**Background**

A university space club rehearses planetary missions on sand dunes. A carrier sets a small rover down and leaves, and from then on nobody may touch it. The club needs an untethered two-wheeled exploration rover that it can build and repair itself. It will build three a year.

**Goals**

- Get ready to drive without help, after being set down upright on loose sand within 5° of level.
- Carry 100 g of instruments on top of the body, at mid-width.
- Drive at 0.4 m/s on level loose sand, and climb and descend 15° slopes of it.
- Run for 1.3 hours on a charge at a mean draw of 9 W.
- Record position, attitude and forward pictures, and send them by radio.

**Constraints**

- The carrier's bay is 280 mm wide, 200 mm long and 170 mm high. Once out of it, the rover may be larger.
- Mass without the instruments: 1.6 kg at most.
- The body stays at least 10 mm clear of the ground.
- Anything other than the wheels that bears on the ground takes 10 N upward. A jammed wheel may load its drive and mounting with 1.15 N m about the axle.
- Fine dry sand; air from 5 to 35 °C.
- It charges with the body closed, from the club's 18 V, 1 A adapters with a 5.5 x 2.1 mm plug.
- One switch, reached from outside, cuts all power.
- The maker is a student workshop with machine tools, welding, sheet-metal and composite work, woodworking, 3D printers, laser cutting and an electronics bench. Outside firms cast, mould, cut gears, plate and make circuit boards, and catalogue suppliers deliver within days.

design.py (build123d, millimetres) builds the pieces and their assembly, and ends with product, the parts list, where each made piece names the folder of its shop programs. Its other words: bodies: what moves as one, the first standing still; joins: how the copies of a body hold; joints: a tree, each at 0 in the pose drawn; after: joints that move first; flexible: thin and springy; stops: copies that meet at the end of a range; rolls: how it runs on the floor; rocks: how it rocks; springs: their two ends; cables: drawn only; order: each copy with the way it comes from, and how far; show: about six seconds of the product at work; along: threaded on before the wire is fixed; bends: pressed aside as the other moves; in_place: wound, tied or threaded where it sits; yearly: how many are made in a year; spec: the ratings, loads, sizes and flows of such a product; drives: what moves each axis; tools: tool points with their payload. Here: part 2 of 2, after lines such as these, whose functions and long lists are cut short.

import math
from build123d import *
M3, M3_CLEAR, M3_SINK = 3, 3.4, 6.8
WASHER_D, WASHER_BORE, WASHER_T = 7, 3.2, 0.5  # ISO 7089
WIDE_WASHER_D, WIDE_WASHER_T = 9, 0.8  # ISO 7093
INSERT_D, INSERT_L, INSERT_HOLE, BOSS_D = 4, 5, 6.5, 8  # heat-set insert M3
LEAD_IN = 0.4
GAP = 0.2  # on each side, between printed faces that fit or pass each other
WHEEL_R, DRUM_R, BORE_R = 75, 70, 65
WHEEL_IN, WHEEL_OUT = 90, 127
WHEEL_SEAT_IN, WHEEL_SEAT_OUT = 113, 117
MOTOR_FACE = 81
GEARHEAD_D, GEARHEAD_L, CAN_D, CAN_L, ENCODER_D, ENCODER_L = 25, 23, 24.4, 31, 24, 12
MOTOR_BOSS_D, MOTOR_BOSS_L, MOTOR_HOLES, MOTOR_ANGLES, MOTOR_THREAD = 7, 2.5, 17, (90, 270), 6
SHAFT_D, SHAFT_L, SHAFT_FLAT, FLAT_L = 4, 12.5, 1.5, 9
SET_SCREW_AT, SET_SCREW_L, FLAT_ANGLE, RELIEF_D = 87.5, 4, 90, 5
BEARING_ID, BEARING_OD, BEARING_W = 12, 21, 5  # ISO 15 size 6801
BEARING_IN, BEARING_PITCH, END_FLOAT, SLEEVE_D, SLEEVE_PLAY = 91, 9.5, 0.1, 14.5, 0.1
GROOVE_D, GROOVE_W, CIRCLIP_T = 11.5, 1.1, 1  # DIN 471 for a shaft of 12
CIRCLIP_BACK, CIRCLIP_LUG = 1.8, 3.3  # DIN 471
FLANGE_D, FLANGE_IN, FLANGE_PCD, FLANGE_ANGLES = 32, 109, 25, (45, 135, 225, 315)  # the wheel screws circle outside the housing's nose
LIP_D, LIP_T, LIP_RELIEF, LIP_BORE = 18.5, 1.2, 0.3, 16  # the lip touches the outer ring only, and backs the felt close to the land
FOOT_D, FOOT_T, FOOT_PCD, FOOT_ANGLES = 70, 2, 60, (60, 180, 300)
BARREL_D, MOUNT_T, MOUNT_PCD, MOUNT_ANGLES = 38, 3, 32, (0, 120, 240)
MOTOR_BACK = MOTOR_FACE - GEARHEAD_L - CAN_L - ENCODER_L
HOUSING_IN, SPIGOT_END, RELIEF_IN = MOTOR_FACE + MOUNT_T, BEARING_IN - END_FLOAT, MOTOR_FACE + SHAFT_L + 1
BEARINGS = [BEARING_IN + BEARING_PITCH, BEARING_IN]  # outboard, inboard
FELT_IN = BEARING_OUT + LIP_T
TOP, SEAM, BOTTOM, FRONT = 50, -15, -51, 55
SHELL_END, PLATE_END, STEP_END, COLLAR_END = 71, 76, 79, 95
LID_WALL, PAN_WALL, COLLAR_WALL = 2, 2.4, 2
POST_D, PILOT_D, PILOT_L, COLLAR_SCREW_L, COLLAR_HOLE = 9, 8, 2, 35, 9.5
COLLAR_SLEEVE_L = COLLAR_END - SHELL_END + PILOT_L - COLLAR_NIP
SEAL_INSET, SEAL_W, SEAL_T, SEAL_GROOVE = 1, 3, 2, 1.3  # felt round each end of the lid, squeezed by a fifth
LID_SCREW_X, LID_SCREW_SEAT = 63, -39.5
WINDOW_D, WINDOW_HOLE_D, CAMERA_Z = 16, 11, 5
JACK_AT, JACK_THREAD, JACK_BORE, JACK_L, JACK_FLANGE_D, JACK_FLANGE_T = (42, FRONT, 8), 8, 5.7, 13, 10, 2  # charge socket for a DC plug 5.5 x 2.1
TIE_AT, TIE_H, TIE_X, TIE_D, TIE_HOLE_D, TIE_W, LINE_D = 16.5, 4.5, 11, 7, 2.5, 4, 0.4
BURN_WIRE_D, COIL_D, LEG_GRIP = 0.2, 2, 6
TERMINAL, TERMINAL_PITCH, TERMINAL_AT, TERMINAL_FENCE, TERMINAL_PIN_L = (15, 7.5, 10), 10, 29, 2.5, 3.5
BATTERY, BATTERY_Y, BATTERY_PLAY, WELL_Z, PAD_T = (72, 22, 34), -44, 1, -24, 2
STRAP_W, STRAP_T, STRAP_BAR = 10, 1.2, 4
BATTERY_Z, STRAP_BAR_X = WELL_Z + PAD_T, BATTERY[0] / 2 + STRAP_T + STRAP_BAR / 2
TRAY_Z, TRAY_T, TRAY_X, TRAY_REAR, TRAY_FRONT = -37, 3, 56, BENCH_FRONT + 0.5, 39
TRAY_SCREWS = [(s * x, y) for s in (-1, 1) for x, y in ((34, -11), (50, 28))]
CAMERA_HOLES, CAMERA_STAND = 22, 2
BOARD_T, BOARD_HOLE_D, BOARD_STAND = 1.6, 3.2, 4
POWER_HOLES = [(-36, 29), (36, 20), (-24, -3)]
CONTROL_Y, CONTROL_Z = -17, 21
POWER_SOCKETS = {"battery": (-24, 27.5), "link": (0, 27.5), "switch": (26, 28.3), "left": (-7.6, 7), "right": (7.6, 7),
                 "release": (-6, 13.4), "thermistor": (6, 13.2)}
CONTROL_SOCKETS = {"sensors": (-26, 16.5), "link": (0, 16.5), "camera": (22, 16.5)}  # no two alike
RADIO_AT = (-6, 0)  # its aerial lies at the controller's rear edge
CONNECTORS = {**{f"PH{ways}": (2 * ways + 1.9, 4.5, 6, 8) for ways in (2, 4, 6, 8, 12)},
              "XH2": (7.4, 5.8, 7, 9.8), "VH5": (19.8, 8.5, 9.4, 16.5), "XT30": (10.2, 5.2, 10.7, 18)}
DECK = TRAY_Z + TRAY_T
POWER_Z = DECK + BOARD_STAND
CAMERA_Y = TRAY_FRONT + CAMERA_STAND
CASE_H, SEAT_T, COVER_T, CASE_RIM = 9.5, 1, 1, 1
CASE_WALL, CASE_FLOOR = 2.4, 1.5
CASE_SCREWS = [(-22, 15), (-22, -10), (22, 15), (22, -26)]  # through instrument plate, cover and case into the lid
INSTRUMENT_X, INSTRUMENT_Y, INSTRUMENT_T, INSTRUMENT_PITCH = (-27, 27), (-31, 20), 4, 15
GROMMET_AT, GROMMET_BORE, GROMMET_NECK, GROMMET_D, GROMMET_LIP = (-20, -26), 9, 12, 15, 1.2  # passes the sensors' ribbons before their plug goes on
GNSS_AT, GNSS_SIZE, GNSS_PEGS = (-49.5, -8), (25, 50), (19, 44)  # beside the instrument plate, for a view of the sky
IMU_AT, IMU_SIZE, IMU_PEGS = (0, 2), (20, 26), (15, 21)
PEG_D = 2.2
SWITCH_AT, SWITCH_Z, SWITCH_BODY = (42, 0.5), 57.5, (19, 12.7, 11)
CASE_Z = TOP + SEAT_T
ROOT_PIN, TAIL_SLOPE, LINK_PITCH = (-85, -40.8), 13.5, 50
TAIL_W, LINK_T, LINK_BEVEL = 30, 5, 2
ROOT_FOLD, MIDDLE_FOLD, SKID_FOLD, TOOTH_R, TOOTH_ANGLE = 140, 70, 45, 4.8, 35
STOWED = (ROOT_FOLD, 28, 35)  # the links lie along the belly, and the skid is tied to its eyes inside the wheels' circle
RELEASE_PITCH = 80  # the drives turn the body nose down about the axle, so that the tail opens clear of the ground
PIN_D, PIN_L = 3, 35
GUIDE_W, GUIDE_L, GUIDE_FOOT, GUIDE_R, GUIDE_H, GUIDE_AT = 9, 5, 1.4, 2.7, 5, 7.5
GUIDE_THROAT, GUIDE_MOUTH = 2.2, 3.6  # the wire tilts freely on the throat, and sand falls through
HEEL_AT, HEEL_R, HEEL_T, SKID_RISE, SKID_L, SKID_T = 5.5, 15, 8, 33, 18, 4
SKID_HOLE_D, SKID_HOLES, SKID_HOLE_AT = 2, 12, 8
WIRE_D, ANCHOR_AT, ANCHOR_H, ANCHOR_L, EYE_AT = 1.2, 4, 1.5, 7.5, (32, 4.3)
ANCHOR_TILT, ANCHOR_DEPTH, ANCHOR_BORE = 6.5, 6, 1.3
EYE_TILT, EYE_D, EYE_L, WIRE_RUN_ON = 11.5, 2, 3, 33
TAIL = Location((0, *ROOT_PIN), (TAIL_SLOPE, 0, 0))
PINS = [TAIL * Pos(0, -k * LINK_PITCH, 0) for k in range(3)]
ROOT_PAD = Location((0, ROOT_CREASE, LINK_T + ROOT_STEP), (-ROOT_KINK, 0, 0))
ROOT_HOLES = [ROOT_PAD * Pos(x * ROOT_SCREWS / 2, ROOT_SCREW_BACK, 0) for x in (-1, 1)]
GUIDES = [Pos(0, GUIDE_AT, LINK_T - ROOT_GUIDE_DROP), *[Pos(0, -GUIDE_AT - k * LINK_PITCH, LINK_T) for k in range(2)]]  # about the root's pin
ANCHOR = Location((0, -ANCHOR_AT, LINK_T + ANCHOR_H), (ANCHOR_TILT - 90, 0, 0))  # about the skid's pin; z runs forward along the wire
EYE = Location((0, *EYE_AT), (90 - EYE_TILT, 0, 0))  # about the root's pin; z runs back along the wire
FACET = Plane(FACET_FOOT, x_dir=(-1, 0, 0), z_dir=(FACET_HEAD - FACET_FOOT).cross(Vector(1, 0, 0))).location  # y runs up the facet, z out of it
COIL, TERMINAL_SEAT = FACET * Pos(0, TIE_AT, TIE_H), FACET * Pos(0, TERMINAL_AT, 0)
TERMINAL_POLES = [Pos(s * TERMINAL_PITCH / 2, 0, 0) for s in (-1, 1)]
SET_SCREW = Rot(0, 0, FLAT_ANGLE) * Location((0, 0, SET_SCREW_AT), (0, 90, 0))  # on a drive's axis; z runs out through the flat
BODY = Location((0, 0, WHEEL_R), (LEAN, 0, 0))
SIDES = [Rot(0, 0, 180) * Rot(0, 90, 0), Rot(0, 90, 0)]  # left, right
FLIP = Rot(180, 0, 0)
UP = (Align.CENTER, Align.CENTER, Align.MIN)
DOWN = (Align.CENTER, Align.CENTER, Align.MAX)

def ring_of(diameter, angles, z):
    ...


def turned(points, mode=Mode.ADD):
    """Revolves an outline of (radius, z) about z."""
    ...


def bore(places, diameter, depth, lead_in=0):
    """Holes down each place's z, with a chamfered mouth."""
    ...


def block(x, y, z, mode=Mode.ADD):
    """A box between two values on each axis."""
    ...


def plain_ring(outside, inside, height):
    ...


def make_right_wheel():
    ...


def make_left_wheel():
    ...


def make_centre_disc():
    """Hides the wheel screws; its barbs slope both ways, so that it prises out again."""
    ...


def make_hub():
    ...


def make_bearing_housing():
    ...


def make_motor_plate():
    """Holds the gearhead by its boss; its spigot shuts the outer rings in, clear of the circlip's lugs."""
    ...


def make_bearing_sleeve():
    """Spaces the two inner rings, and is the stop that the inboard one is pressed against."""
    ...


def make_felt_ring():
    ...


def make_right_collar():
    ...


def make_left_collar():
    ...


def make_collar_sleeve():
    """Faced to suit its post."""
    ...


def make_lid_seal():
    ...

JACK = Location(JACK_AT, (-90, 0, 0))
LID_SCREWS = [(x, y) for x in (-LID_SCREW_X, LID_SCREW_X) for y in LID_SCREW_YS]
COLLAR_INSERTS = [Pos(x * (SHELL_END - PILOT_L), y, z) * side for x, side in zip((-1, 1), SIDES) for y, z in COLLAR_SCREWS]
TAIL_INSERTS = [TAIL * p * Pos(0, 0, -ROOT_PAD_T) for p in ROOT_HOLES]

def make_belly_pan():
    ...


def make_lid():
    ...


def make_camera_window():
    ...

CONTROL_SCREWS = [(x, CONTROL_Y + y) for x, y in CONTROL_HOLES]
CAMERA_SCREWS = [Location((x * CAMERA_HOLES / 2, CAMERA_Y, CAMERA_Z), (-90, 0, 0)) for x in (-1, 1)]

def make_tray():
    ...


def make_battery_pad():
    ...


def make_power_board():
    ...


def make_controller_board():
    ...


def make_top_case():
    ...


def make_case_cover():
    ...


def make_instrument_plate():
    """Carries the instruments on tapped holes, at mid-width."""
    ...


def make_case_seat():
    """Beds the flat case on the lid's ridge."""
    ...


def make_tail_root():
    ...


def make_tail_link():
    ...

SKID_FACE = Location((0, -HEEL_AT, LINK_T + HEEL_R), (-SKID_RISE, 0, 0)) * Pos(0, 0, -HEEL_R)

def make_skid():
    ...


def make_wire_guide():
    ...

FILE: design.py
# ================================================================ bought parts

def make_gear_motor():
    """Gearhead, can and encoder cap; the mounting face is at z = 0."""
    with BuildPart() as motor:
        Cylinder(MOTOR_BOSS_D / 2 - 0.01, MOTOR_BOSS_L, align=UP)
        z = 0
        for d, length in ((GEARHEAD_D, GEARHEAD_L), (CAN_D, CAN_L), (ENCODER_D, ENCODER_L)):
            with Locations((0, 0, z)):
                Cylinder(d / 2, length, align=DOWN)
            z -= length
        chamfer(motor.edges().sort_by(Axis.Z)[0], 1)
        bore(ring_of(MOTOR_HOLES, MOTOR_ANGLES, 0), M3, MOTOR_THREAD)
        bore([Pos(0, 0, MOTOR_BOSS_L)], SHAFT_D + 0.04, MOTOR_BOSS_L + 8)
    return motor.part


def make_motor_shaft():
    with BuildPart() as shaft:
        with Locations((0, 0, SHAFT_L)):
            Cylinder(SHAFT_D / 2 - 0.01, SHAFT_L + 7.9, align=DOWN)
        chamfer(shaft.edges().sort_by(Axis.Z)[-1], 0.3)
        with Locations(Rot(0, 0, FLAT_ANGLE)):
            block((SHAFT_FLAT, SHAFT_D), (-SHAFT_D, SHAFT_D), (SHAFT_L - FLAT_L, SHAFT_L), Mode.SUBTRACT)
    return shaft.part


def bearing_ring(outside, inside, seat):
    with BuildPart() as ring:
        add(plain_ring(outside, inside, BEARING_W))
        chamfer(ring.edges().filter_by(GeomType.CIRCLE).filter_by(lambda e: abs(2 * e.radius - seat) < 0.01), 0.3)
    return ring.part


def make_bearing_inner_ring():
    return bearing_ring(14.9, BEARING_ID, BEARING_ID)


def make_bearing_outer_ring():
    """With the balls and both seals, which lie below the rings' faces."""
    with BuildPart() as ring:
        add(bearing_ring(BEARING_OD, 15.3, BEARING_OD))
        bore([Pos(0, 0, BEARING_W), FLIP], LIP_D, 0.15)
    return ring.part


def make_circlip():
    r = GROOVE_D / 2
    with BuildPart() as clip:
        with BuildSketch():
            Circle(r + CIRCLIP_LUG)
            Rectangle(BEARING_ID, 2 * CIRCLIP_LUG + 2, align=(Align.MAX, Align.CENTER), mode=Mode.INTERSECT)
            with Locations((CIRCLIP_BACK / 4, 0)):
                Circle(r + 3 * CIRCLIP_BACK / 4)
            Circle(r, mode=Mode.SUBTRACT)
            Rectangle(BEARING_ID, 2, align=(Align.MAX, Align.CENTER), mode=Mode.SUBTRACT)
            with Locations(*ring_of(GROOVE_D + CIRCLIP_LUG, (159, 201), 0)):
                Circle(0.85, mode=Mode.SUBTRACT)
        extrude(amount=CIRCLIP_T)
    return clip.part


def make_charge_socket():
    pin, floor = 1.05, JACK_FLANGE_T - 11
    with BuildPart() as socket:
        turned([(0, -JACK_L), (3.25, -JACK_L), (3.25, -8), (JACK_THREAD / 2, -8), (JACK_THREAD / 2, 0), (JACK_FLANGE_D / 2, 0),
                (JACK_FLANGE_D / 2, JACK_FLANGE_T), (JACK_BORE / 2, JACK_FLANGE_T), (JACK_BORE / 2, floor), (pin, floor), (pin, 0), (0, 0)])
    return socket.part


def make_socket_nut():
    with BuildPart() as nut:
        with BuildSketch():
            RegularPolygon(6.5, 6, major_radius=False)
        extrude(amount=4)
        turned([(JACK_THREAD / 2, 0), (6.5, 0), (7.6, 0.8), (7.6, 3.2), (6.5, 4), (JACK_THREAD / 2, 4)], Mode.INTERSECT)
    return nut.part


def make_dust_plug():
    stem = JACK_BORE / 2 + GAP
    with BuildPart() as plug:
        turned([(1.3, -4), (stem - LEAD_IN, -4), (stem, LEAD_IN - 4), (stem, 0), (JACK_FLANGE_D / 2 + 1, 0), (JACK_FLANGE_D / 2 + 1, 1.5), (0, 1.5), (0, 0), (1.3, 0)])
    return plug.part


def make_insert():
    with BuildPart() as insert:
        Cylinder(INSERT_D / 2, INSERT_L, align=DOWN)
        bore([Pos()], M3, INSERT_L)
    return insert.part


def shank(d, length):
    return [(0, -length), (d / 2 - 0.35, -length), (d / 2, 0.35 - length)]


def cross_recess(top, size):
    with Locations((0, 0, top), Location((0, 0, top), (0, 0, 90))):
        Box(size, size / 4, size / 2, align=DOWN, mode=Mode.SUBTRACT)


def hex_socket(top, across, depth):
    with BuildSketch(Plane.XY.offset(top)) as socket:
        RegularPolygon(across / 2, 6, major_radius=False)
    extrude(socket.sketch, -depth, mode=Mode.SUBTRACT)


def make_pan_screw(length):
    with BuildPart() as screw:
        turned([*shank(M3, length), (M3 / 2, 0), (2.8, 0), (2.8, 1.1), (2.4, 1.9), (1.6, 2.4), (0, 2.4)])
        cross_recess(2.4, 2.8)
    return screw.part


def make_cap_screw(length):
    with BuildPart() as screw:
        turned([*shank(M3, length), (M3 / 2, 0), (2.75, 0), (2.75, 2.7), (2.5, 3), (0, 3)])
        hex_socket(3, 2.5, 1.6)
    return screw.part


def make_countersunk_screw(length):
    with BuildPart() as screw:
        turned([*shank(M3, length), (M3 / 2, -1.86), (3.36, 0), (0, 0)])
        hex_socket(0, 2, 1.3)
    return screw.part


def make_set_screw():
    with BuildPart() as screw:
        turned([*shank(M3, SET_SCREW_L), (M3 / 2, 0), (0, 0)])
        hex_socket(0, 1.5, 1.6)
    return screw.part


def make_washer():
    return plain_ring(WASHER_D, WASHER_BORE, WASHER_T)


def make_collar_washer():
    return plain_ring(WIDE_WASHER_D, WASHER_BORE, WIDE_WASHER_T)


def make_camera_screw():
    with BuildPart() as screw:
        turned([(0, -6.5), (0.2, -6.5), (1.1, -4.7), (1.1, 0), (2.1, 0), (2.1, 1.1), (1.4, 1.8), (0, 1.8)])
        cross_recess(1.8, 2.2)
    return screw.part


def make_hinge_pin():
    with BuildPart() as pin:
        Cylinder(PIN_D / 2, PIN_L, align=UP)
        chamfer(pin.edges().filter_by(GeomType.CIRCLE), 0.2)
    return pin.part


def make_spring_wire():
    """As fitted, about the root's pin: it presses up in the links' guides and in the eye, and down in the root's guide."""
    seat, eye = Pos(0, -2 * LINK_PITCH, 0) * ANCHOR, EYE * Pos(0, (EYE_D - WIRE_D) / 2, 0)
    play = (GUIDE_THROAT - WIRE_D) / 2
    throats = [(guide * Pos(0, 0, GUIDE_H + side * play)).position for guide, side in zip(GUIDES, (-1, 1, 1))]
    with BuildPart() as wire:
        with BuildLine():
            bonded = Line((seat * Pos(0, 0, -ANCHOR_DEPTH)).position, seat.position)
            sliding = Line(eye.position, (eye * Pos(0, 0, -WIRE_RUN_ON)).position)
            Spline(seat.position, *reversed(throats), eye.position, tangents=(bonded % 1, sliding % 0))
        with BuildSketch(Plane(bonded @ 0, z_dir=bonded % 0)):
            Circle(WIRE_D / 2)
        sweep()
    return wire.part

def make_burn_wire():
    with BuildPart() as wire:
        with BuildSketch(Plane.YZ):
            Circle((COIL_D + BURN_WIRE_D) / 2)
            Circle((COIL_D - BURN_WIRE_D) / 2, mode=Mode.SUBTRACT)
        extrude(amount=TERMINAL_PITCH / 2 + BURN_WIRE_D, both=True)
        with Locations(*[pole * Location((0, COIL_D / 2, 0), (-90, 0, 0)) for pole in TERMINAL_POLES]):
            Cylinder(BURN_WIRE_D / 2, TERMINAL_AT - TERMINAL[1] / 2 + LEG_GRIP - TIE_AT - COIL_D / 2, align=UP)
    return wire.part


def make_burn_terminal():
    with BuildPart() as terminal:
        Box(*TERMINAL, align=UP)
        with Locations(*TERMINAL_POLES):
            Cylinder(0.5, TERMINAL_PIN_L, align=DOWN)
        mouths = [pole * Location((0, -TERMINAL[1] / 2, TIE_H), (90, 0, 0)) for pole in TERMINAL_POLES]
        bore(mouths, 2.5, 1)
        bore(mouths, BURN_WIRE_D, LEG_GRIP)
        bore([pole * Pos(0, 0, TERMINAL[2]) for pole in TERMINAL_POLES], M3, TERMINAL[2] - TIE_H + BURN_WIRE_D)
    return terminal.part


def make_battery():
    with BuildPart() as battery:
        Box(*BATTERY, align=UP)
        fillet(battery.edges().filter_by(Axis.X), 2)
    return battery.part


def make_battery_strap():
    """Over the battery, and round a bar at each end."""
    top = BATTERY_Z + BATTERY[2]
    with BuildPart() as strap:
        with BuildSketch(Plane.XZ):
            with Locations((0, SEAM)):
                Rectangle(BATTERY[0] + 2 * STRAP_T, top + STRAP_T - SEAM, align=(Align.CENTER, Align.MIN))
                Rectangle(BATTERY[0], top - SEAM, align=(Align.CENTER, Align.MIN), mode=Mode.SUBTRACT)
            with Locations(*[(s * STRAP_BAR_X, SEAM - STRAP_BAR / 2) for s in (-1, 1)]):
                RectangleRounded(STRAP_BAR + 2 * STRAP_T, STRAP_BAR + 2 * STRAP_T, STRAP_T)
                Rectangle(STRAP_BAR, STRAP_BAR, mode=Mode.SUBTRACT)
        extrude(amount=STRAP_W / 2, both=True)
    return strap.part


def make_main_switch():
    with BuildPart() as switch:
        Box(*SWITCH_BODY, align=DOWN)
        Box(21, 15, 2, align=UP)
        with BuildSketch(Plane.XZ):
            Polygon((-8.3, 2), (8.3, 2), (8.3, 3.1), (0, 3.6), (-8.3, 5.1), align=None)
        extrude(amount=5, both=True)
        with Locations(*[(x, 0, -SWITCH_BODY[2]) for x in (-7, 0, 7)]):  # run, common, charge
            Box(0.8, 4.8, 6.1, align=DOWN)
    return switch.part


def make_grommet():
    with BuildPart() as grommet:
        Cylinder(GROMMET_NECK / 2, CASE_FLOOR, align=UP)
        with Locations((0, 0, -GROMMET_LIP), (0, 0, CASE_FLOOR)):
            Cylinder(GROMMET_D / 2, GROMMET_LIP, align=UP)
        bore([Pos(0, 0, CASE_FLOOR + GROMMET_LIP)], GROMMET_BORE, CASE_FLOOR + 2 * GROMMET_LIP, LEAD_IN)
    return grommet.part


def sensor_module(size, pegs, chip):
    with BuildPart() as module:
        Box(*size, BOARD_T, align=UP)
        with GridLocations(*pegs, 2, 2):
            Cylinder(PEG_D / 2 + 0.15, BOARD_T, align=UP, mode=Mode.SUBTRACT)
        with Locations((0, 0, BOARD_T)):
            Box(*chip, align=UP)
    return module.part


def make_gnss_module():
    return sensor_module(GNSS_SIZE, GNSS_PEGS, (25, 25, 4))


def make_imu_module():
    return sensor_module(IMU_SIZE, IMU_PEGS, (4, 5, 1.2))


def make_radio_module():
    """The bare strip behind the can is its aerial."""
    with BuildPart() as module:
        Box(18, 25.5, 0.8, align=UP)
        with Locations((0, 3, 0.8)):
            Box(16, 18, 2.4, align=UP)
    return module.part


def make_camera():
    with BuildPart() as camera:
        Box(28, 20, BOARD_T, align=UP)
        with Locations((0, 0, BOARD_T)):
            Box(10, 10, 4, align=UP)
            Cylinder(4, 9, align=UP)
        bore([Pos(s * CAMERA_HOLES / 2, 0, BOARD_T) for s in (-1, 1)], 2.4, BOARD_T)
    return camera.part


def make_socket(kind):
    length, depth, high, _ = CONNECTORS[kind]
    with BuildPart() as socket:
        Box(length, depth, high, align=UP)
        with Locations((0, 0, 2)):
            Box(length - 1.2, depth - 1.2, high, align=UP, mode=Mode.SUBTRACT)
            Box(2, depth / 2, high, align=(Align.CENTER, Align.MIN, Align.MIN), mode=Mode.SUBTRACT)  # keyway
    return socket.part


def make_plug(kind):
    length, depth, high, top = CONNECTORS[kind]
    with BuildPart() as plug:
        with Locations((0, 0, 2)):
            Box(length - 1.2, depth - 1.2, top - 2, align=UP)
            Box(1.8, depth / 2, top - 2, align=(Align.CENTER, Align.MIN, Align.MIN))  # key
        with Locations((0, 0, high)):
            Box(length, depth, top - high, align=UP)
    return plug.part


# ================================================================ assembly

DRIVES = [BODY * side for side in SIDES]
POWER_TOP, CONTROL_TOP = POWER_Z + BOARD_T, CONTROL_Z + BOARD_T
power_socket = lambda *names: [BODY * Pos(*POWER_SOCKETS[n], POWER_TOP) for n in names]
CONTROL_PLACES = {name: (x, CONTROL_Y + y) for name, (x, y) in CONTROL_SOCKETS.items()}
control_socket = lambda *names: [BODY * Pos(*CONTROL_PLACES[n], CONTROL_TOP) for n in names]
on_drives = lambda *places: [drive * p for drive in DRIVES for p in places]
on_body = lambda points, z, turn=Pos(): [BODY * Pos(x, y, z) * turn for x, y in points]

if __name__ == "__main__":
    disc, hub, housing, sleeve, felt = make_centre_disc(), make_hub(), make_bearing_housing(), make_bearing_sleeve(), make_felt_ring()
    motor, shaft, inner_ring, outer_ring = make_gear_motor(), make_motor_shaft(), make_bearing_inner_ring(), make_bearing_outer_ring()
    plate, link, guide, pin, circlip, insert = make_motor_plate(), make_tail_link(), make_wire_guide(), make_hinge_pin(), make_circlip(), make_insert()
    pan6, pan8, pan12 = make_pan_screw(6), make_pan_screw(8), make_pan_screw(12)
    cap10, cap30, washer, seal = make_cap_screw(10), make_cap_screw(30), make_washer(), make_lid_seal()
    sunk_screw, case_screw, camera_screw, set_screw = make_countersunk_screw(8), make_countersunk_screw(20), make_camera_screw(), make_set_screw()
    collar_screw, collar_washer, collar_sleeve = make_cap_screw(COLLAR_SCREW_L), make_collar_washer(), make_collar_sleeve()
    sockets, plugs = {k: make_socket(k) for k in CONNECTORS}, {k: make_plug(k) for k in CONNECTORS}
    assembly = Compound(children=[
        BODY * make_belly_pan(),  # Belly pan-1
        BODY * make_lid(),  # Lid-1
        BODY * make_left_collar(),  # Left collar-1
        BODY * make_right_collar(),  # Right collar-1
        *[BODY * Plane.YZ.offset(x).location * seal for x in (-SHELL_END - SEAL_GROOVE, SHELL_END + SEAL_GROOVE - SEAL_T)],  # Lid seal
        BODY * JACK * make_charge_socket(),  # Charge socket-1
        BODY * JACK * Pos(0, 0, -LID_WALL) * FLIP * make_socket_nut(),  # Socket nut-1
        BODY * JACK * Pos(0, 0, JACK_FLANGE_T) * make_dust_plug(),  # Dust plug-1
        BODY * Location((0, FRONT - COVER_T, CAMERA_Z), (-90, 0, 0)) * make_camera_window(),  # Camera window-1
        DRIVES[0] * make_left_wheel(),  # Left wheel-1
        DRIVES[1] * make_right_wheel(),  # Right wheel-1
        *[p * disc for p in DRIVES],  # Centre disc
        *[p * hub for p in DRIVES],  # Hub
        *[p * housing for p in DRIVES],  # Bearing housing
        *[p * plate for p in DRIVES],  # Motor plate
        *[p * sleeve for p in on_drives(Pos(0, 0, BEARING_IN + BEARING_W))],  # Bearing sleeve
        *[p * felt for p in on_drives(Pos(0, 0, FELT_IN))],  # Felt ring
        *[p * motor for p in on_drives(Pos(0, 0, MOTOR_FACE))],  # Gear motor
        *[p * shaft for p in on_drives(Pos(0, 0, MOTOR_FACE))],  # Motor shaft
        *[p * inner_ring for p in on_drives(*[Pos(0, 0, z) for z in BEARINGS])],  # Bearing inner ring
        *[p * outer_ring for p in on_drives(*[Pos(0, 0, z) for z in BEARINGS])],  # Bearing outer ring
        *[p * circlip for p in on_drives(Pos(0, 0, BEARING_IN - CIRCLIP_T))],  # Circlip
        *[p * set_screw for p in on_drives(SET_SCREW * Pos(0, 0, SHAFT_FLAT + SET_SCREW_L))],  # Set screw
        *[p * sunk_screw for p in on_drives(*ring_of(FLANGE_PCD, FLANGE_ANGLES, WHEEL_SEAT_OUT - 0.04))],  # Wheel screw
        *[p * sunk_screw for p in on_drives(*ring_of(MOTOR_HOLES, MOTOR_ANGLES, HOUSING_IN - 0.04))],  # Motor screw
        *[p * FLIP * cap10 for p in on_drives(*ring_of(MOUNT_PCD, MOUNT_ANGLES, MOTOR_FACE))],  # Plate screw
        *[p * pan6 for p in on_drives(*ring_of(FOOT_PCD, FOOT_ANGLES, COLLAR_END + FOOT_T))],  # Housing screw
        *[p * insert for p in on_drives(*ring_of(FOOT_PCD, FOOT_ANGLES, COLLAR_END))],  # Housing insert
        *[BODY * p * Pos(0, 0, COLLAR_SLEEVE_L + WIDE_WASHER_T) * collar_screw for p in COLLAR_INSERTS],  # Collar screw
        *[BODY * p * Pos(0, 0, COLLAR_SLEEVE_L) * collar_washer for p in COLLAR_INSERTS],  # Collar washer
        *[BODY * p * collar_sleeve for p in COLLAR_INSERTS],  # Collar sleeve
        *[BODY * p * insert for p in COLLAR_INSERTS],  # Collar insert
        *[p * cap30 for p in on_body(LID_SCREWS, LID_SCREW_SEAT, FLIP)],  # Lid screw
        *[p * insert for p in on_body(LID_SCREWS, SEAM, FLIP)],  # Lid insert
        BODY * make_tray(),  # Tray-1
        *[p * pan8 for p in on_body(TRAY_SCREWS, DECK)],  # Tray screw
        *[p * insert for p in on_body(TRAY_SCREWS, TRAY_Z)],  # Tray insert
        BODY * Pos(0, 0, POWER_Z) * make_power_board(),  # Power board-1
        BODY * Pos(0, CONTROL_Y, CONTROL_Z) * make_controller_board(),  # Controller board-1
        BODY * Pos(RADIO_AT[0], CONTROL_Y + RADIO_AT[1], CONTROL_TOP) * make_radio_module(),  # Radio module-1
        *[p * pan6 for p in on_body(POWER_HOLES, POWER_TOP) + on_body(CONTROL_SCREWS, CONTROL_TOP)],  # Board screw
        *[p * insert for p in on_body(POWER_HOLES, POWER_Z) + on_body(CONTROL_SCREWS, CONTROL_Z)],  # Board insert
        *[p * sockets["XT30"] for p in power_socket("battery")],  # Battery socket
        *[p * plugs["XT30"] for p in power_socket("battery")],  # Battery plug
        *[p * sockets["VH5"] for p in power_socket("switch")],  # Switch socket
        *[p * plugs["VH5"] for p in power_socket("switch")],  # Switch plug
        *[p * sockets["PH6"] for p in power_socket("left", "right")],  # Motor socket
        *[p * plugs["PH6"] for p in power_socket("left", "right")],  # Motor plug
        *[p * sockets["PH2"] for p in power_socket("thermistor")],  # Thermistor socket
        *[p * plugs["PH2"] for p in power_socket("thermistor")],  # Thermistor plug
        *[p * sockets["XH2"] for p in power_socket("release")],  # Release socket
        *[p * plugs["XH2"] for p in power_socket("release")],  # Release plug
        *[p * sockets["PH12"] for p in power_socket("link") + control_socket("link")],  # Link socket
        *[p * plugs["PH12"] for p in power_socket("link") + control_socket("link")],  # Link plug
        *[p * sockets["PH8"] for p in control_socket("sensors")],  # Sensor socket
        *[p * plugs["PH8"] for p in control_socket("sensors")],  # Sensor plug
        *[p * sockets["PH4"] for p in control_socket("camera")],  # Camera socket
        *[p * plugs["PH4"] for p in control_socket("camera")],  # Camera plug
        BODY * Pos(0, BATTERY_Y, WELL_Z) * make_battery_pad(),  # Battery pad-1
        BODY * Pos(0, BATTERY_Y, BATTERY_Z) * make_battery(),  # Battery-1
        BODY * Pos(0, BATTERY_Y, 0) * make_battery_strap(),  # Battery strap-1
        BODY * Location((0, CAMERA_Y, CAMERA_Z), (-90, 0, 0)) * make_camera(),  # Camera-1
        *[BODY * p * Pos(0, 0, BOARD_T) * camera_screw for p in CAMERA_SCREWS],  # Camera screw
        BODY * make_case_seat(),  # Case seat-1
        BODY * Pos(0, 0, CASE_Z) * make_top_case(),  # Top case-1
        BODY * Pos(0, 0, CASE_Z + CASE_H - COVER_T) * make_case_cover(),  # Case cover-1
        BODY * Pos(0, 0, CASE_Z + CASE_H) * make_instrument_plate(),  # Instrument plate-1
        *[p * case_screw for p in on_body(CASE_SCREWS, CASE_Z + CASE_H + INSTRUMENT_T - 0.04)],  # Case screw
        *[p * insert for p in on_body(CASE_SCREWS, TOP)],  # Case insert
        BODY * Pos(*GROMMET_AT, CASE_Z) * make_grommet(),  # Grommet-1
        BODY * Pos(*GNSS_AT, CASE_Z + CASE_FLOOR) * make_gnss_module(),  # GNSS module-1
        BODY * Pos(*IMU_AT, CASE_Z + CASE_FLOOR) * make_imu_module(),  # IMU module-1
        BODY * Location((*SWITCH_AT, SWITCH_Z), (0, 0, 90)) * make_main_switch(),  # Main switch-1
        BODY * TAIL * make_tail_root(),  # Tail root-1
        *[BODY * TAIL * p * washer for p in ROOT_HOLES],  # Tail washer
        *[BODY * TAIL * p * Pos(0, 0, WASHER_T) * pan12 for p in ROOT_HOLES],  # Tail screw
        *[BODY * p * insert for p in TAIL_INSERTS],  # Tail insert
        *[BODY * p * link for p in PINS[:2]],  # Tail link
        BODY * PINS[2] * make_skid(),  # Skid-1
        *[BODY * p * Location((-PIN_L / 2, 0, 0), (0, 90, 0)) * pin for p in PINS],  # Hinge pin
        *[BODY * TAIL * p * guide for p in GUIDES],  # Wire guide
        BODY * TAIL * make_spring_wire(),  # Spring wire-1
        BODY * TERMINAL_SEAT * make_burn_terminal(),  # Burn terminal-1
        BODY * COIL * make_burn_wire(),  # Burn wire-1
        *[BODY * TERMINAL_SEAT * pole * Pos(0, 0, TIE_H + BURN_WIRE_D / 2 + SET_SCREW_L) * set_screw for pole in TERMINAL_POLES],  # Terminal screw
    ])


# ================================================================ product

def at(x, y, z, frame=Pos()):
    return [round(v, 3) for v in (BODY * frame * Pos(x, y, z)).position]


def way(x, y, z, frame=Pos()):
    return [round(v, 4) for v in ((BODY * frame * Pos(x, y, z)).position - (BODY * frame).position).normalized()]


def copies(name, *numbers):
    return [f"{name}-{n}" for n in numbers]


def put(what, direction, travel):
    return {"put": [what] if isinstance(what, str) else what, "from": direction, "travel": travel}


def cable(d, colour, *points):
    return {"d": d, "finish": f"{colour} rubber", "through": [["body", at(*p), way(*v)] for p, v in points]}


def plug_top(board_top, place, kind, along=0):
    return (place[0] + along, place[1], board_top + CONNECTORS[kind][3]), (0, 0, -1)


ABOVE, BELOW, AHEAD, LEFT, RIGHT = way(0, 0, 1), way(0, 0, -1), way(0, 1, 0), way(-1, 0, 0), way(1, 0, 0)
OVER_TAIL, OVER_PAD = way(0, 0, 1, TAIL), way(0, 0, 1, TAIL * ROOT_PAD)


def drive_steps(n, collar, out, back):
    """Fits a collar, then its cartridge of motor, bearings and hub; n is 1 on the left and 2 on the right."""
    three, two, four = range(3 * n - 2, 3 * n + 1), (2 * n - 1, 2 * n), range(4 * n - 3, 4 * n + 1)
    outboard, inboard = [[f"Bearing outer ring-{k}", f"Bearing inner ring-{k}"] for k in two]
    return [
        {"group": f"collar {n}", "steps": [{"put": [collar]}, put(copies("Housing insert", *three), out, 10), put(f"Lid seal-{n}", back, 10)]},
        put(f"@collar {n}", out, 30),
        put(copies("Collar sleeve", *four), out, 35),
        put(copies("Collar washer", *four), out, 10),
        put(copies("Collar screw", *four), out, 55),
        {"group": f"motor {n}", "steps": [
            {"put": [f"Motor plate-{n}"]},
            put([f"Gear motor-{n}", f"Motor shaft-{n}"], back, 20),
            put(copies("Motor screw", *two), out, 20)]},
        {"group": f"drive {n}", "steps": [
            {"put": [f"Bearing housing-{n}"]},
            put(outboard, back, 25),
            put(f"Felt ring-{n}", out, 10),
            put(f"Hub-{n}", out, 30),  # a tube backs the outboard inner ring
            put(f"Bearing sleeve-{n}", back, 20),
            put(inboard, back, 20),  # pressed by its inner ring, with the hub's pilot on the anvil
            put(f"Circlip-{n}", back, 15),
            put(f"@motor {n}", back, 20),
            put(copies("Plate screw", *three), back, 80),  # finger-tight until the set screw has centred the motor
            put(f"Set screw-{n}", way(0, 0, 1, SIDES[n - 1] * SET_SCREW), 20)]},
        put(f"@drive {n}", out, 90),
        put(copies("Housing screw", *three), out, 25)]


def motor_cables(s, socket):
    """The motor's pair and the encoder's ribbon, from the rear cap to their plug."""
    def lead(z, along):
        lane = 0.75 * (socket[0] + along)
        return ((s * MOTOR_BACK, socket[1], z), (-s, 0, 0)), ((lane, socket[1], -10), (0, 0, -1)), plug_top(POWER_TOP, socket, "PH6", along)
    return [cable(1.4, "red", *lead(4 * s, -5)), cable(1.4, "black", *lead(1.5 * s, -3)), cable(1, "grey", *lead(-3 * s, 2))]


def thermistor_lead(k):
    """From the pack, over the controller and down between the motors."""
    lane = POWER_SOCKETS["thermistor"][0] + 2 * k - 1
    return cable(1, "white", ((lane, BATTERY_Y + BATTERY[1] / 2 - 2, BATTERY_Z + BATTERY[2]), (0, 0, 1)), ((lane, -26, 31), (0, 1, 0)), ((lane, 5, 33), (0, 1, 0)),
                 ((lane, POWER_SOCKETS["thermistor"][1], 22), (0, 0, -1)), plug_top(POWER_TOP, POWER_SOCKETS["thermistor"], "PH2", 2 * k - 1))


def release_lead(colour, k):
    """From a pin of the burn wire's terminal, round the mast's shoulder to its plug."""
    pin, lane = (TERMINAL_SEAT * TERMINAL_POLES[k] * Pos(0, 0, -TERMINAL_PIN_L)).position, 21 - 1.5 * k
    return cable(1.3, colour, (tuple(pin), (0, -1, 1)), ((pin.X + 2, 43.5, -18), (0.6, 0.1, 1)), ((lane - 6, 46, -10 + k), (1, 0, 0.5)), ((lane, 38, -6), (-0.3, -1, 0.1)),
                 ((13 - 2 * k, 28, -6), (-0.9, -1, 0)), ((4, 18 + 2 * k, -6), (-1, -0.4, 0)), plug_top(POWER_TOP, POWER_SOCKETS["release"], "XH2", 1.25 - 2.5 * k))


def tie_line():
    """The loop as it is tied: through the coil, both eyes and the stowed skid's holes. Once melted, it pulls out and is lost"""
    skid = TAIL * Rot(STOWED[0], 0, 0)
    for angle in STOWED[1:]:
        skid *= Pos(0, -LINK_PITCH, 0) * Rot(angle, 0, 0)
    on_coil = lambda x: tuple((COIL * Pos(-x, 0, 0)).position)
    on_skid = lambda x, z: tuple((skid * SKID_FACE * Pos(x, -SKID_HOLE_AT, z)).position)
    half = lambda s: [(on_coil(0), (s, 0, 0)), (on_coil(s * (TIE_X + TIE_W / 2)), (s, 0, 0)), (on_skid(s * SKID_HOLES / 2, -HEEL_T), (-s, -0.3, -1)),
                      (on_skid(s * SKID_HOLES / 2, 0), (0, 0, -1)), (on_skid(0, LINE_D), (-s, 0, 0))]
    return {**cable(LINE_D, "white", *half(1), *[(p, [-c for c in v]) for p, v in half(-1)[-2::-1]]), "finish": "white nylon"}


def battery_lead(colour, k):
    lane = -49 + 4 * k
    return cable(2.3, colour, ((-BATTERY[0] / 2, -36, 4 * k), (-1, 0, 0)), ((lane, -38, 14), (0, -0.1, 1)), ((lane, -22, 33), (0, 1, 0)),
                 ((lane, 8, 33), (0, 1, 0)), ((-42 + 5 * k, 24, 22 + 2 * k), (0.5, 0.5, -1)), plug_top(POWER_TOP, POWER_SOCKETS["battery"], "XT30", 5 * k - 2.5))


def switch_lead(k):
    """With a loop toward the rear, so that the lid can be lifted to reach the plug."""
    x, y, out, back = SWITCH_AT[0], SWITCH_AT[1] + 7 * k - 7, 47 + 3 * k, 33 - 3 * k
    return cable(2, "red", ((x, y, SWITCH_Z - SWITCH_BODY[2] - 6), (0, 0, -1)), ((x + 2 + 3 * k, y - 13, 30), (0.2, -1, 0)), ((out, -42, 30), (0, -1, 0)),
                 ((40, -49 - 3 * k, 31), (-1, 0, 0)), ((back, -42, 32), (0, 1, 0)), ((back, 14, 33), (0, 1, 0)),
                 ((back - 3, 27, 18), (-0.2, 0, -1)), plug_top(POWER_TOP, POWER_SOCKETS["switch"], "VH5", 4 - 4 * k))


def charge_lead(colour, k):
    """From the socket to the outer ways of the switch's plug, with a loop beside the controller."""
    lane, along = 57 + 3 * k, 8 - 16 * k
    return cable(1.5, colour, ((JACK_AT[0] + 3 * k - 1.5, FRONT - JACK_L, JACK_AT[2]), (0, -1, 0)), ((lane, 12, 18), (0, -1, 0)), ((lane, -38, 18), (0, -1, 0)),
                 ((lane, -47, 27), (0, 0, 1)), ((lane, -38, 36), (0, 1, 0)), ((lane, 14, 36), (0, 1, 0)), ((40, 28 + 5 * k, 22), (-1, 0.1, -1)),
                 ((34 - 12 * k, 29 + 3 * k, 4), (-0.3, 0, -1)), plug_top(POWER_TOP, POWER_SOCKETS["switch"], "VH5", along))


def link_lead(d, colour, x):
    """From the controller down to the power board: the 5 V pair, or the ten-way ribbon."""
    return cable(d, colour, (plug_top(CONTROL_TOP, CONTROL_PLACES["link"], "PH12", x)[0], (0, 0, 1)), ((x, 11, 39), (0, 1, 0)),
                 ((x, POWER_SOCKETS["link"][1], 20), (0, 0, -1)), plug_top(POWER_TOP, POWER_SOCKETS["link"], "PH12", x))


def sensor_ribbon(start, side):
    """Through the grommet, then in a loop over the battery to its half of the sensors' plug."""
    x, y, loop, end = GROMMET_AT[0] + 1.5 * side, GROMMET_AT[1], GROMMET_AT[0] + 6 * side, CONTROL_PLACES["sensors"][0] + 4 * side
    return cable(1, "grey", start, ((x, y, CASE_Z + 1), (0, 0, -1)), ((x, y, TOP - 4), (0, 0, -1)),
                 ((loop, -42, 38), (0, -1, -0.1)), ((loop, -59, 26), (0, 0, -1)), ((loop, -47, 16), (0, 1, 0)), (((loop + end) / 2, -34, 27), (0, 0.8, 1)),
                 ((end, -8, 37), (0, 1, 0)), plug_top(CONTROL_TOP, CONTROL_PLACES["sensors"], "PH8", 4 * side))


printed = lambda folder, colour, material="PETG": {"folder": folder, "material": material, "finish": f"{colour} plastic"}
WHITE, BLUE, BLACK, YELLOW = "white", "#1595d3", "black", "#e3bd2d"
MOTOR = "25D spur gear motor 12 V 99:1, 79 rpm, 1.08 N m and 1.8 A at stall, with 48 CPR Hall encoder for 3.5 to 20 V"
connector = lambda name, colour, grams: {"bought": name, "material": "PA6", "finish": f"{colour} plastic", "grams": grams}
SIDE_NAMES = [(1, "left", "Left"), (2, "right", "Right")]
INSERTS = {"Housing insert": ["Left collar-1"] * 3 + ["Right collar-1"] * 3, "Collar insert": ["Belly pan-1"] * 8, "Tray insert": ["Belly pan-1"] * 4,
           "Tail insert": ["Belly pan-1"] * 2, "Lid insert": ["Lid-1"] * 4, "Case insert": ["Lid-1"] * 4, "Board insert": ["Tray-1"] * 7}
POWER_JACKS = ["Battery socket-1", "Switch socket-1", "Motor socket-1", "Motor socket-2", "Link socket-1", "Thermistor socket-1", "Release socket-1"]
CONTROL_JACKS = ["Link socket-2", "Sensor socket-1", "Camera socket-1", "Radio module-1"]
# joint, body before it, body after it, range, the links that meet at both ends of it
TAIL_JOINTS = [("tail root", "body", "first link", ROOT_FOLD, ["Tail root-1", "Tail link-1"]),
               ("tail middle", "first link", "second link", MIDDLE_FOLD, ["Tail link-1", "Tail link-2"]),
               ("skid", "second link", "skid", SKID_FOLD, ["Tail link-2", "Skid-1"])]

product = {
    "name": "Two-wheeled planetary exploration rover",
    "yearly": 3,
    "pieces": {
        "Belly pan": printed("belly_pan", WHITE),
        "Lid": printed("lid", WHITE),
        "Left collar": printed("left_collar", WHITE, "ASA"),  # the collars carry the warm cartridges
        "Right collar": printed("right_collar", WHITE, "ASA"),
        "Left wheel": printed("left_wheel", BLUE),
        "Right wheel": printed("right_wheel", BLUE),
        "Centre disc": printed("centre_disc", WHITE),
        "Tray": printed("tray", BLACK),
        "Top case": printed("top_case", BLACK),
        "Case seat": printed("case_seat", YELLOW),
        "Tail root": printed("tail_root", WHITE),
        "Tail link": printed("tail_link", WHITE),
        "Skid": printed("skid", BLACK),
        "Wire guide": printed("wire_guide", BLACK),
        "Hub": {"folder": "hub", "material": "aluminium 7075-T6", "finish": "aluminium"},
        "Bearing housing": {"folder": "bearing_housing", "material": "aluminium 6061-T6", "finish": "aluminium"},
        "Motor plate": {"folder": "motor_plate", "material": "aluminium 6061-T6", "finish": "aluminium"},
        "Bearing sleeve": {"folder": "bearing_sleeve", "material": "aluminium 6061-T6", "finish": "aluminium"},
        "Collar sleeve": {"folder": "collar_sleeve", "material": "aluminium 6061-T6", "finish": "aluminium"},
        "Instrument plate": {"folder": "instrument_plate", "material": "aluminium 6061-T6", "finish": "aluminium"},
        "Lid seal": {"folder": "lid_seal", "material": "felt", "finish": "white felt"},
        "Felt ring": {"folder": "felt_ring", "material": "felt", "finish": "grey felt"},
        "Battery pad": {"folder": "battery_pad", "material": "foam", "finish": "black foam"},
        "Case cover": {"folder": "case_cover", "material": "acrylic", "finish": "clear"},
        "Camera window": {"folder": "camera_window", "material": "acrylic", "finish": "clear"},
        "Power board": {"folder": "power_board", "material": "FR4", "finish": "green plastic"},
        "Controller board": {"folder": "controller_board", "material": "FR4", "finish": "green plastic"},
        "Gear motor": {"bought": MOTOR, "material": "steel", "finish": "zinc steel", "grams": 102,
                       "threads": [{"male": False, "d": M3, "pitch": 0.5, "from": [0, y, 0], "to": [0, y, -MOTOR_THREAD]} for y in (-MOTOR_HOLES / 2, MOTOR_HOLES / 2)]},
        "Motor shaft": {"bought": MOTOR, "material": "steel", "finish": "steel", "grams": 2},
        "Bearing inner ring": {"bought": "BEARING 6801"},
        "Bearing outer ring": {"bought": "BEARING 6801"},
        "Circlip": {"bought": "DIN 471 circlip 12 x 1", "material": "stainless spring steel 301", "finish": "steel", "grams": 0.5, "flexible": True},
        "Charge socket": {"bought": "JACK 5.5x2.1"},
        "Socket nut": {"bought": "ISO4035 M8x1"},
        "Dust plug": {"bought": "silicone dust plug for a DC socket 5.5 x 2.1", "material": "silicone", "finish": "black rubber", "grams": 0.3},
        **{name: {"bought": "ISO10642 M3x8 with nylon locking patch"} for name in ("Wheel screw", "Motor screw")},
        **{name: {"bought": "ISO7045 M3x6"} for name in ("Housing screw", "Board screw")},
        "Tray screw": {"bought": "ISO7045 M3x8"},
        "Case screw": {"bought": "ISO10642 M3x20 with nylon locking patch"},
        "Lid screw": {"bought": "ISO4762 M3x30"},
        "Collar screw": {"bought": f"ISO4762 M3x{COLLAR_SCREW_L} with nylon locking patch"},
        "Collar washer": {"bought": "wide washer 3.2 x 9 x 0.8, ISO 7093", "material": "stainless steel 304", "finish": "steel", "grams": 0.35},
        "Set screw": {"bought": f"ISO4026 M3x{SET_SCREW_L} with nylon locking patch"},
        "Plate screw": {"bought": "ISO4762 M3x10 with nylon locking patch"},
        "Tail screw": {"bought": "ISO7045 M3x12"},
        "Tail washer": {"bought": "ISO7089 M3"},
        **{name: {"bought": "INSERT M3x5"} for name in INSERTS},
        "Camera screw": {"bought": "TAPPING 2.2x6.5"},
        "Hinge pin": {"bought": f"hardened stainless dowel pin {PIN_D} x {PIN_L}, ISO 8734 C1", "material": "stainless steel 420", "finish": "steel", "grams": 1.9},

        "Spring wire": {"bought": f"superelastic nitinol wire {WIRE_D} x 175, straight", "material": "nitinol", "finish": "steel", "grams": 1.3, "flexible": True},
        "Burn wire": {"bought": f"nichrome resistance wire {BURN_WIRE_D} x 150, 5.2 ohm, 5 V 4.8 W", "material": "nichrome", "finish": "steel", "grams": 0.04},
        "Burn terminal": {**connector("screw terminal block, 2-way, pitch 10, 10 A", "black", 2),
                          "threads": [{"male": False, "d": M3, "pitch": 0.5, "from": [x, 0, TERMINAL[2]], "to": [x, 0, TIE_H - BURN_WIRE_D]} for x in (-TERMINAL_PITCH / 2, TERMINAL_PITCH / 2)]},
        "Terminal screw": {"bought": f"ISO4026 M3x{SET_SCREW_L}"},
        "Battery": {"bought": "LiPo battery 3S 11.1 V 1300 mAh 25C with balancing protection circuit and 10 k thermistor", "finish": "dark grey plastic", "grams": 112},
        "Battery strap": {"bought": "hook-and-loop strap 10 x 250", "material": "fabric", "finish": "black fabric", "grams": 2},
        "Main switch": {"bought": "rocker switch on-off-on, single pole, 6 A, for a hole of 19 x 13", "material": "PA6", "finish": "black plastic", "grams": 4},
        "Grommet": {"bought": "rubber grommet, bore 9, for a hole of 12 in a panel of 1.5", "material": "rubber", "finish": "black rubber", "grams": 0.5},
        "GNSS module": {"bought": "GNSS receiver module 3.3 V 0.1 W with patch antenna", "material": "FR4", "finish": "#9a9580 plastic", "grams": 14},
        "IMU module": {"bought": "nine-axis inertial sensor module 3.3 V 0.04 W", "material": "FR4", "finish": "#27344d plastic", "grams": 3},
        "Radio module": {"bought": "2.4 GHz Wi-Fi module 3.3 V 0.8 W, 20 dBm, with board aerial", "material": "FR4", "finish": "dark grey plastic", "grams": 3},
        "Camera": {"bought": "serial JPEG camera module 5 V 0.4 W", "material": "FR4", "finish": "black plastic", "grams": 4},
        **{f"Battery {part}": connector("XT30 connector pair, 15 A", "yellow", 1) for part in ("socket", "plug")},
        **{f"Switch {part}": connector("JST VH connector pair, 5-way, 10 A", "white", 1.6) for part in ("socket", "plug")},
        **{f"Motor {part}": connector("JST PH connector pair, 6-way, 2 A", "white", 0.3) for part in ("socket", "plug")},
        **{f"Thermistor {part}": connector("JST PH connector pair, 2-way, 2 A", "white", 0.1) for part in ("socket", "plug")},
        **{f"Release {part}": connector("JST XH connector pair, 2-way, 3 A", "white", 0.2) for part in ("socket", "plug")},
        **{f"Link {part}": connector("JST PH connector pair, 12-way, 2 A", "white", 0.6) for part in ("socket", "plug")},
        **{f"Sensor {part}": connector("JST PH connector pair, 8-way, 2 A", "white", 0.4) for part in ("socket", "plug")},
        **{f"Camera {part}": connector("JST PH connector pair, 4-way, 2 A", "white", 0.2) for part in ("socket", "plug")},
    },
    "bodies": {
        "body": ["Belly pan-1"],
        **{f"{side} wheel": [f"{Side} wheel-1", *[f"{name}-{n}" for name in ("Centre disc", "Hub", "Motor shaft", "Circlip", "Bearing sleeve", "Set screw")],
                             *copies("Bearing inner ring", 2 * n - 1, 2 * n), *copies("Wheel screw", *range(4 * n - 3, 4 * n + 1))] for n, side, Side in SIDE_NAMES},
        "first link": ["Tail link-1", "Hinge pin-1", "Wire guide-2"],
        "second link": ["Tail link-2", "Hinge pin-2", "Wire guide-3"],
        "skid": ["Skid-1", "Hinge pin-3", "Spring wire-1"],
    },
    "joins": [
        *[[f"{name}-{k + 1}", host, "press"] for name, hosts in INSERTS.items() for k, host in enumerate(hosts)],
        *[join for n, _, Side in SIDE_NAMES for join in (
            *[[ring, f"Hub-{n}", "press"] for ring in copies("Bearing inner ring", 2 * n - 1, 2 * n)], [f"Lid seal-{n}", f"{Side} collar-1", "glue"],
            [f"Felt ring-{n}", f"Bearing housing-{n}", "glue"], [f"Centre disc-{n}", f"{Side} wheel-1", "snap"])],
        *[[jack, "Power board-1", "solder"] for jack in POWER_JACKS],
        *[[jack, "Controller board-1", "solder"] for jack in CONTROL_JACKS],
        ["Battery pad-1", "Belly pan-1", "glue"], ["Camera window-1", "Lid-1", "glue"], ["Main switch-1", "Lid-1", "glue"],
        ["Dust plug-1", "Charge socket-1", "press"],
        ["Burn terminal-1", "Belly pan-1", "glue"],
        ["Battery strap-1", "Battery-1", "tie"], ["Battery strap-1", "Belly pan-1", "tie"],  # hook and loop, drawn tight round both
        # Cover and modules sit on double-sided tape, which peels off for service
        ["Case cover-1", "Top case-1", "glue"], ["GNSS module-1", "Top case-1", "glue"], ["IMU module-1", "Top case-1", "glue"],
        ["Hinge pin-1", "Tail link-1", "glue"], ["Hinge pin-2", "Tail link-2", "glue"], ["Hinge pin-3", "Skid-1", "glue"],
        ["Wire guide-1", "Tail root-1", "glue"], ["Wire guide-2", "Tail link-1", "glue"], ["Wire guide-3", "Tail link-2", "glue"],
        ["Spring wire-1", "Skid-1", "glue"],
    ],
    "joints": [
        *[{"name": f"{side} wheel", "type": "hinge", "on": "body", "moves": f"{side} wheel", "at": at(0, 0, BEARING_IN, SIDES[n - 1]), "axis": [-1, 0, 0]}
          for n, side, _ in SIDE_NAMES],
        *[{"name": name, "type": "hinge", "on": on, "moves": moves, "at": at(0, 0, 0, pin_frame), "axis": [1, 0, 0], "range": [0, fold], "after": {"rock": RELEASE_PITCH}}
          for (name, on, moves, fold, _), pin_frame in zip(TAIL_JOINTS, PINS)],
    ],
    "stops": [{"joint": name, "at": angle, "between": links} for name, _, _, fold, links in TAIL_JOINTS for angle in (0, fold)],
    # The wire is fast in the skid. As the tail stows, it bends at each hinge and slides 25 back through guides and eye, on dry PTFE lubricant;
    "springs": [{"copy": "Spring wire-1", "from": ["skid", at(0, 0, -ANCHOR_DEPTH, PINS[2] * ANCHOR)], "to": ["body", at(0, 0, GUIDE_H - GUIDE_THROAT / 2, TAIL * GUIDES[0])]}],
    "bends": [["Spring wire-1", guide] for guide in (*copies("Wire guide", 1, 2, 3), "Belly pan-1")],
    # Peak is at the bridges' limit of 1.2 A, under the gearhead's 0.78 N m; speed is at the battery's 11.1 V.
    "drives": [{"joint": f"{side} wheel", "by": [f"Gear motor-{n}", f"Motor shaft-{n}"], "rated": 0.39, "peak": 0.69, "speed": 435, "brake": False} for n, side, _ in SIDE_NAMES],
    # The centre of mass lies 9 behind and 2 below the axle; with the payload, 8.7 behind and 2 above it. The tail bears one way only:
    # the rover brakes at up to 1 m/s2, descends 6 degrees on hard ground and about 20 in loose sand, and turns on the spot instead of backing.
    "rolls": {"along": [0, 1, 0], "wheels": [[f"{side} wheel", f"{Side} wheel-1"] for _, side, Side in SIDE_NAMES]},
    # Driven gently in reverse, the wheels stay put in the sand, and the motors' reaction rocks the body nose down and raises the tail's root.
    "rocks": {"axis": [-1, 0, 0], "centre": at(0, 0, 0), "range": [0, RELEASE_PITCH]},
    "tools": [{"on": "Instrument plate-1", "at": at(0, sum(INSTRUMENT_Y) / 2, CASE_Z + CASE_H + INSTRUMENT_T), "payload_kg": 0.1}],
    # Rails
    #   11.1 V, 2.5 A at most: battery, 18 AWG pair, XT30, 5 A fuse, 18 AWG lead to the main switch's common contact,
    #   another back from its run contact, both bridges, step-down module.
    #   Charge, from an 18 V 1 A adapter with the lid shut: socket (pin plus), 22 AWG pair to the switch's plug, blocking diode, LT3652 charger
    #   (0.67 A, then 12.55 V, and off after three hours), 18 AWG lead to the main switch's charge contact, fuse, battery. It stays off under 16 V, with the poles reversed, and while
    #   the pack's thermistor (28 AWG pair, 2-way PH plug) is outside 0 to 40 C. The socket's pin is dead; the pack balances its own cells.
    #   5 V, 2 A: step-down module on the power board; both encoders; burn wire; 24 AWG pair between the link plugs, controller and camera.
    #   3.3 V, 0.5 A: regulator on the controller board; memory card, receiver, inertial module, the encoders' buffer,
    #   and the radio (UART), which takes 0.24 A while it sends.
    # Loads
    #   Left and right motor: a DRV8871 each, limited to 1.2 A, by a 24 AWG pair to its 6-way plug. No brakes.
    #   Left and right encoder: 4-way ribbon to the same plug, on through the link ribbon and a 5 V tolerant buffer to four controller inputs.
    #   Burn wire: 0.96 A for 3 s by a 24 AWG pair from its XH plug; a MOSFET switches it, with its gate on the link ribbon and pulled low.
    #   Tail release: after landing both bridges turn the body to the release pitch, which the inertial module reads, and hold it there.
    #   The controller then heats the burn wire, and lowers the open tail onto its skid.
    #   Receiver (UART) and inertial module (I2C): a 4-way ribbon each to one 8-way plug. Camera (UART): a ribbon to the only 4-way plug.
    #   Stop: the controller ramps the speed down over a second and never shorts the motors; it frees a wheel whose encoder stands for a second,
    #   except while it holds the body for the tail's release.
    #   The main switch, at off, cuts bridges, logic and charger from the pack; the bridges' inputs are pulled low, so after a reset or watchdog the rover coasts to rest.
    "cables": [
        battery_lead("black", 0), battery_lead("red", 1), switch_lead(0), switch_lead(1), switch_lead(2), charge_lead("black", 0), charge_lead("red", 1),
        *motor_cables(-1, POWER_SOCKETS["left"]), *motor_cables(1, POWER_SOCKETS["right"]),
        thermistor_lead(0), thermistor_lead(1), release_lead("red", 0), release_lead("black", 1), tie_line(),
        link_lead(1.3, "red", -11), link_lead(1.3, "black", -9), link_lead(1, "grey", 2),
        cable(1, "grey", ((8, CAMERA_Y + BOARD_T / 2, CAMERA_Z + 10), (0, 0, 1)), ((14, 30, 34), (0.4, -1, 0.5)), ((21, 8, 38), (0.2, -1, 0)),
              plug_top(CONTROL_TOP, CONTROL_PLACES["camera"], "PH4")),
        sensor_ribbon(((IMU_AT[0] - 3, IMU_AT[1] - IMU_SIZE[1] / 2 + 1, CASE_Z + CASE_FLOOR + BOARD_T + 0.5), (-1, -1, 0.4)), 1),
        sensor_ribbon(((GNSS_AT[0] + GNSS_SIZE[0] / 2 - 1, GNSS_AT[1] - 17, CASE_Z + CASE_FLOOR + BOARD_T + 0.5), (1, 0, 0.3)), -1),
    ],
    "order": [
        {"put": ["Belly pan-1"]},
        put(copies("Collar insert", 1, 2, 3, 4), LEFT, 15),
        put(copies("Collar insert", 5, 6, 7, 8), RIGHT, 15),
        put(copies("Tray insert", 1, 2, 3, 4), ABOVE, 35),
        put(copies("Tail insert", 1, 2), OVER_PAD, 35),
        {"group": "tail", "steps": [
            {"put": ["Tail root-1"]},
            put("Tail link-1", way(0, -1, 0, TAIL), 15), put("Hinge pin-1", RIGHT, 40),
            put("Tail link-2", way(0, -1, 0, TAIL), 15), put("Hinge pin-2", RIGHT, 40),
            put("Skid-1", way(0, -1, 0, TAIL), 15), put("Hinge pin-3", RIGHT, 40),
            put(copies("Wire guide", 1, 2, 3), OVER_TAIL, 10)]},
        put("@tail", way(0, -1, 0, TAIL * ROOT_PAD), 25),
        put(copies("Tail washer", 1, 2), OVER_PAD, 35),
        put(copies("Tail screw", 1, 2), OVER_PAD, 35),
        {"put": ["Spring wire-1"], "in_place": "threaded"},
        put("Battery pad-1", ABOVE, 20),
        put("Burn terminal-1", way(0, 0, 1, FACET), 15),  # its leads go in first, and get their plug inside
        put("Burn wire-1", way(0, -1, 0, FACET), 15),
        put(copies("Terminal screw", 1, 2), way(0, 0, 1, FACET), 10),
        {"group": "tray", "steps": [
            {"put": ["Tray-1"]},
            put(copies("Board insert", *range(1, 8)), ABOVE, 60),
            put("Camera-1", AHEAD, 15),
            put(copies("Camera screw", 1, 2), AHEAD, 20)]},
        put("@tray", ABOVE, 40),
        put(copies("Tray screw", 1, 2, 3, 4), ABOVE, 65),
        {"group": "power board", "steps": [{"put": ["Power board-1"]}, put(POWER_JACKS, ABOVE, 10)]},
        put("@power board", ABOVE, 60),
        put(copies("Board screw", 1, 2, 3), ABOVE, 60),
        *drive_steps(1, "Left collar-1", LEFT, RIGHT),
        *drive_steps(2, "Right collar-1", RIGHT, LEFT),
        put([*copies("Motor plug", 1, 2), "Release plug-1"], ABOVE, 90),
        {"group": "controller board", "steps": [{"put": ["Controller board-1"]}, put(CONTROL_JACKS, ABOVE, 10)]},
        put("@controller board", ABOVE, 50),
        put(copies("Board screw", 4, 5, 6, 7), ABOVE, 50),
        put("Battery-1", ABOVE, 100),
        {"put": ["Battery strap-1"], "in_place": "threaded"},
        put(["Link plug-1", "Link plug-2", "Sensor plug-1", "Camera plug-1", "Switch plug-1", "Thermistor plug-1", "Battery plug-1"], ABOVE, 90),
        {"group": "case", "steps": [{"put": ["Top case-1"]}, put("Grommet-1", ABOVE, 15), put(["GNSS module-1", "IMU module-1"], ABOVE, 15)]},
        {"group": "lid", "steps": [
            {"put": ["Lid-1"]},
            put(copies("Lid insert", 1, 2, 3, 4), BELOW, 10),
            put(copies("Case insert", 1, 2, 3, 4), ABOVE, 10),
            put(["Camera window-1", "Charge socket-1"], AHEAD, 20),
            put("Socket nut-1", way(0, -1, 0), 15),
            put("Dust plug-1", AHEAD, 10),
            put(["Main switch-1", "Case seat-1"], ABOVE, 20),
            put("@case", ABOVE, 15),
            put("Case cover-1", ABOVE, 10),
            put("Instrument plate-1", ABOVE, 10),
            put(copies("Case screw", 1, 2, 3, 4), ABOVE, 35)]},
        put("@lid", ABOVE, 85),
        put(copies("Lid screw", 1, 2, 3, 4), BELOW, 60),
        *[step for (n, _, Side), out in zip(SIDE_NAMES, (LEFT, RIGHT)) for step in (
            put(f"{Side} wheel-1", out, 35), put(copies("Wheel screw", *range(4 * n - 3, 4 * n + 1)), out, 25), put(f"Centre disc-{n}", out, 30))],
    ],
    "show": [
        {"move": {"rock": RELEASE_PITCH, "roll": -round(WHEEL_R * math.radians(RELEASE_PITCH), 1)}, "seconds": 0.9},  # the body turns between the standing wheels
        {"move": {name: angle for (name, *_), angle in zip(TAIL_JOINTS, STOWED)}, "seconds": 0.9},  # the tail is folded along the belly and tied
        {"move": {name: 0 for name, *_ in TAIL_JOINTS}, "seconds": 0.5},  # the burn wire melts the line, and the tail springs open in the air
        {"move": {"rock": 0, "roll": 0}, "seconds": 0.9},  # the drives set the skid down
        {"move": {"roll": 700}, "seconds": 3},
    ],
    "spec": {
        "size": [2 * WHEEL_OUT, None, 2 * WHEEL_R],
        "grams": 1410,
        "volts": 11.1, "watts": 9, "run_hours": 1.3,
        "loads": [{"on": "Skid-1", "newtons": 10, "way": [0, 0, 1], "at": at(0, -HEEL_AT, LINK_T - HEEL_T, PINS[2])},
                  *[{"joint": f"{side} wheel", "newton_metres": 1.15} for _, side, _ in SIDE_NAMES]],
    },
}
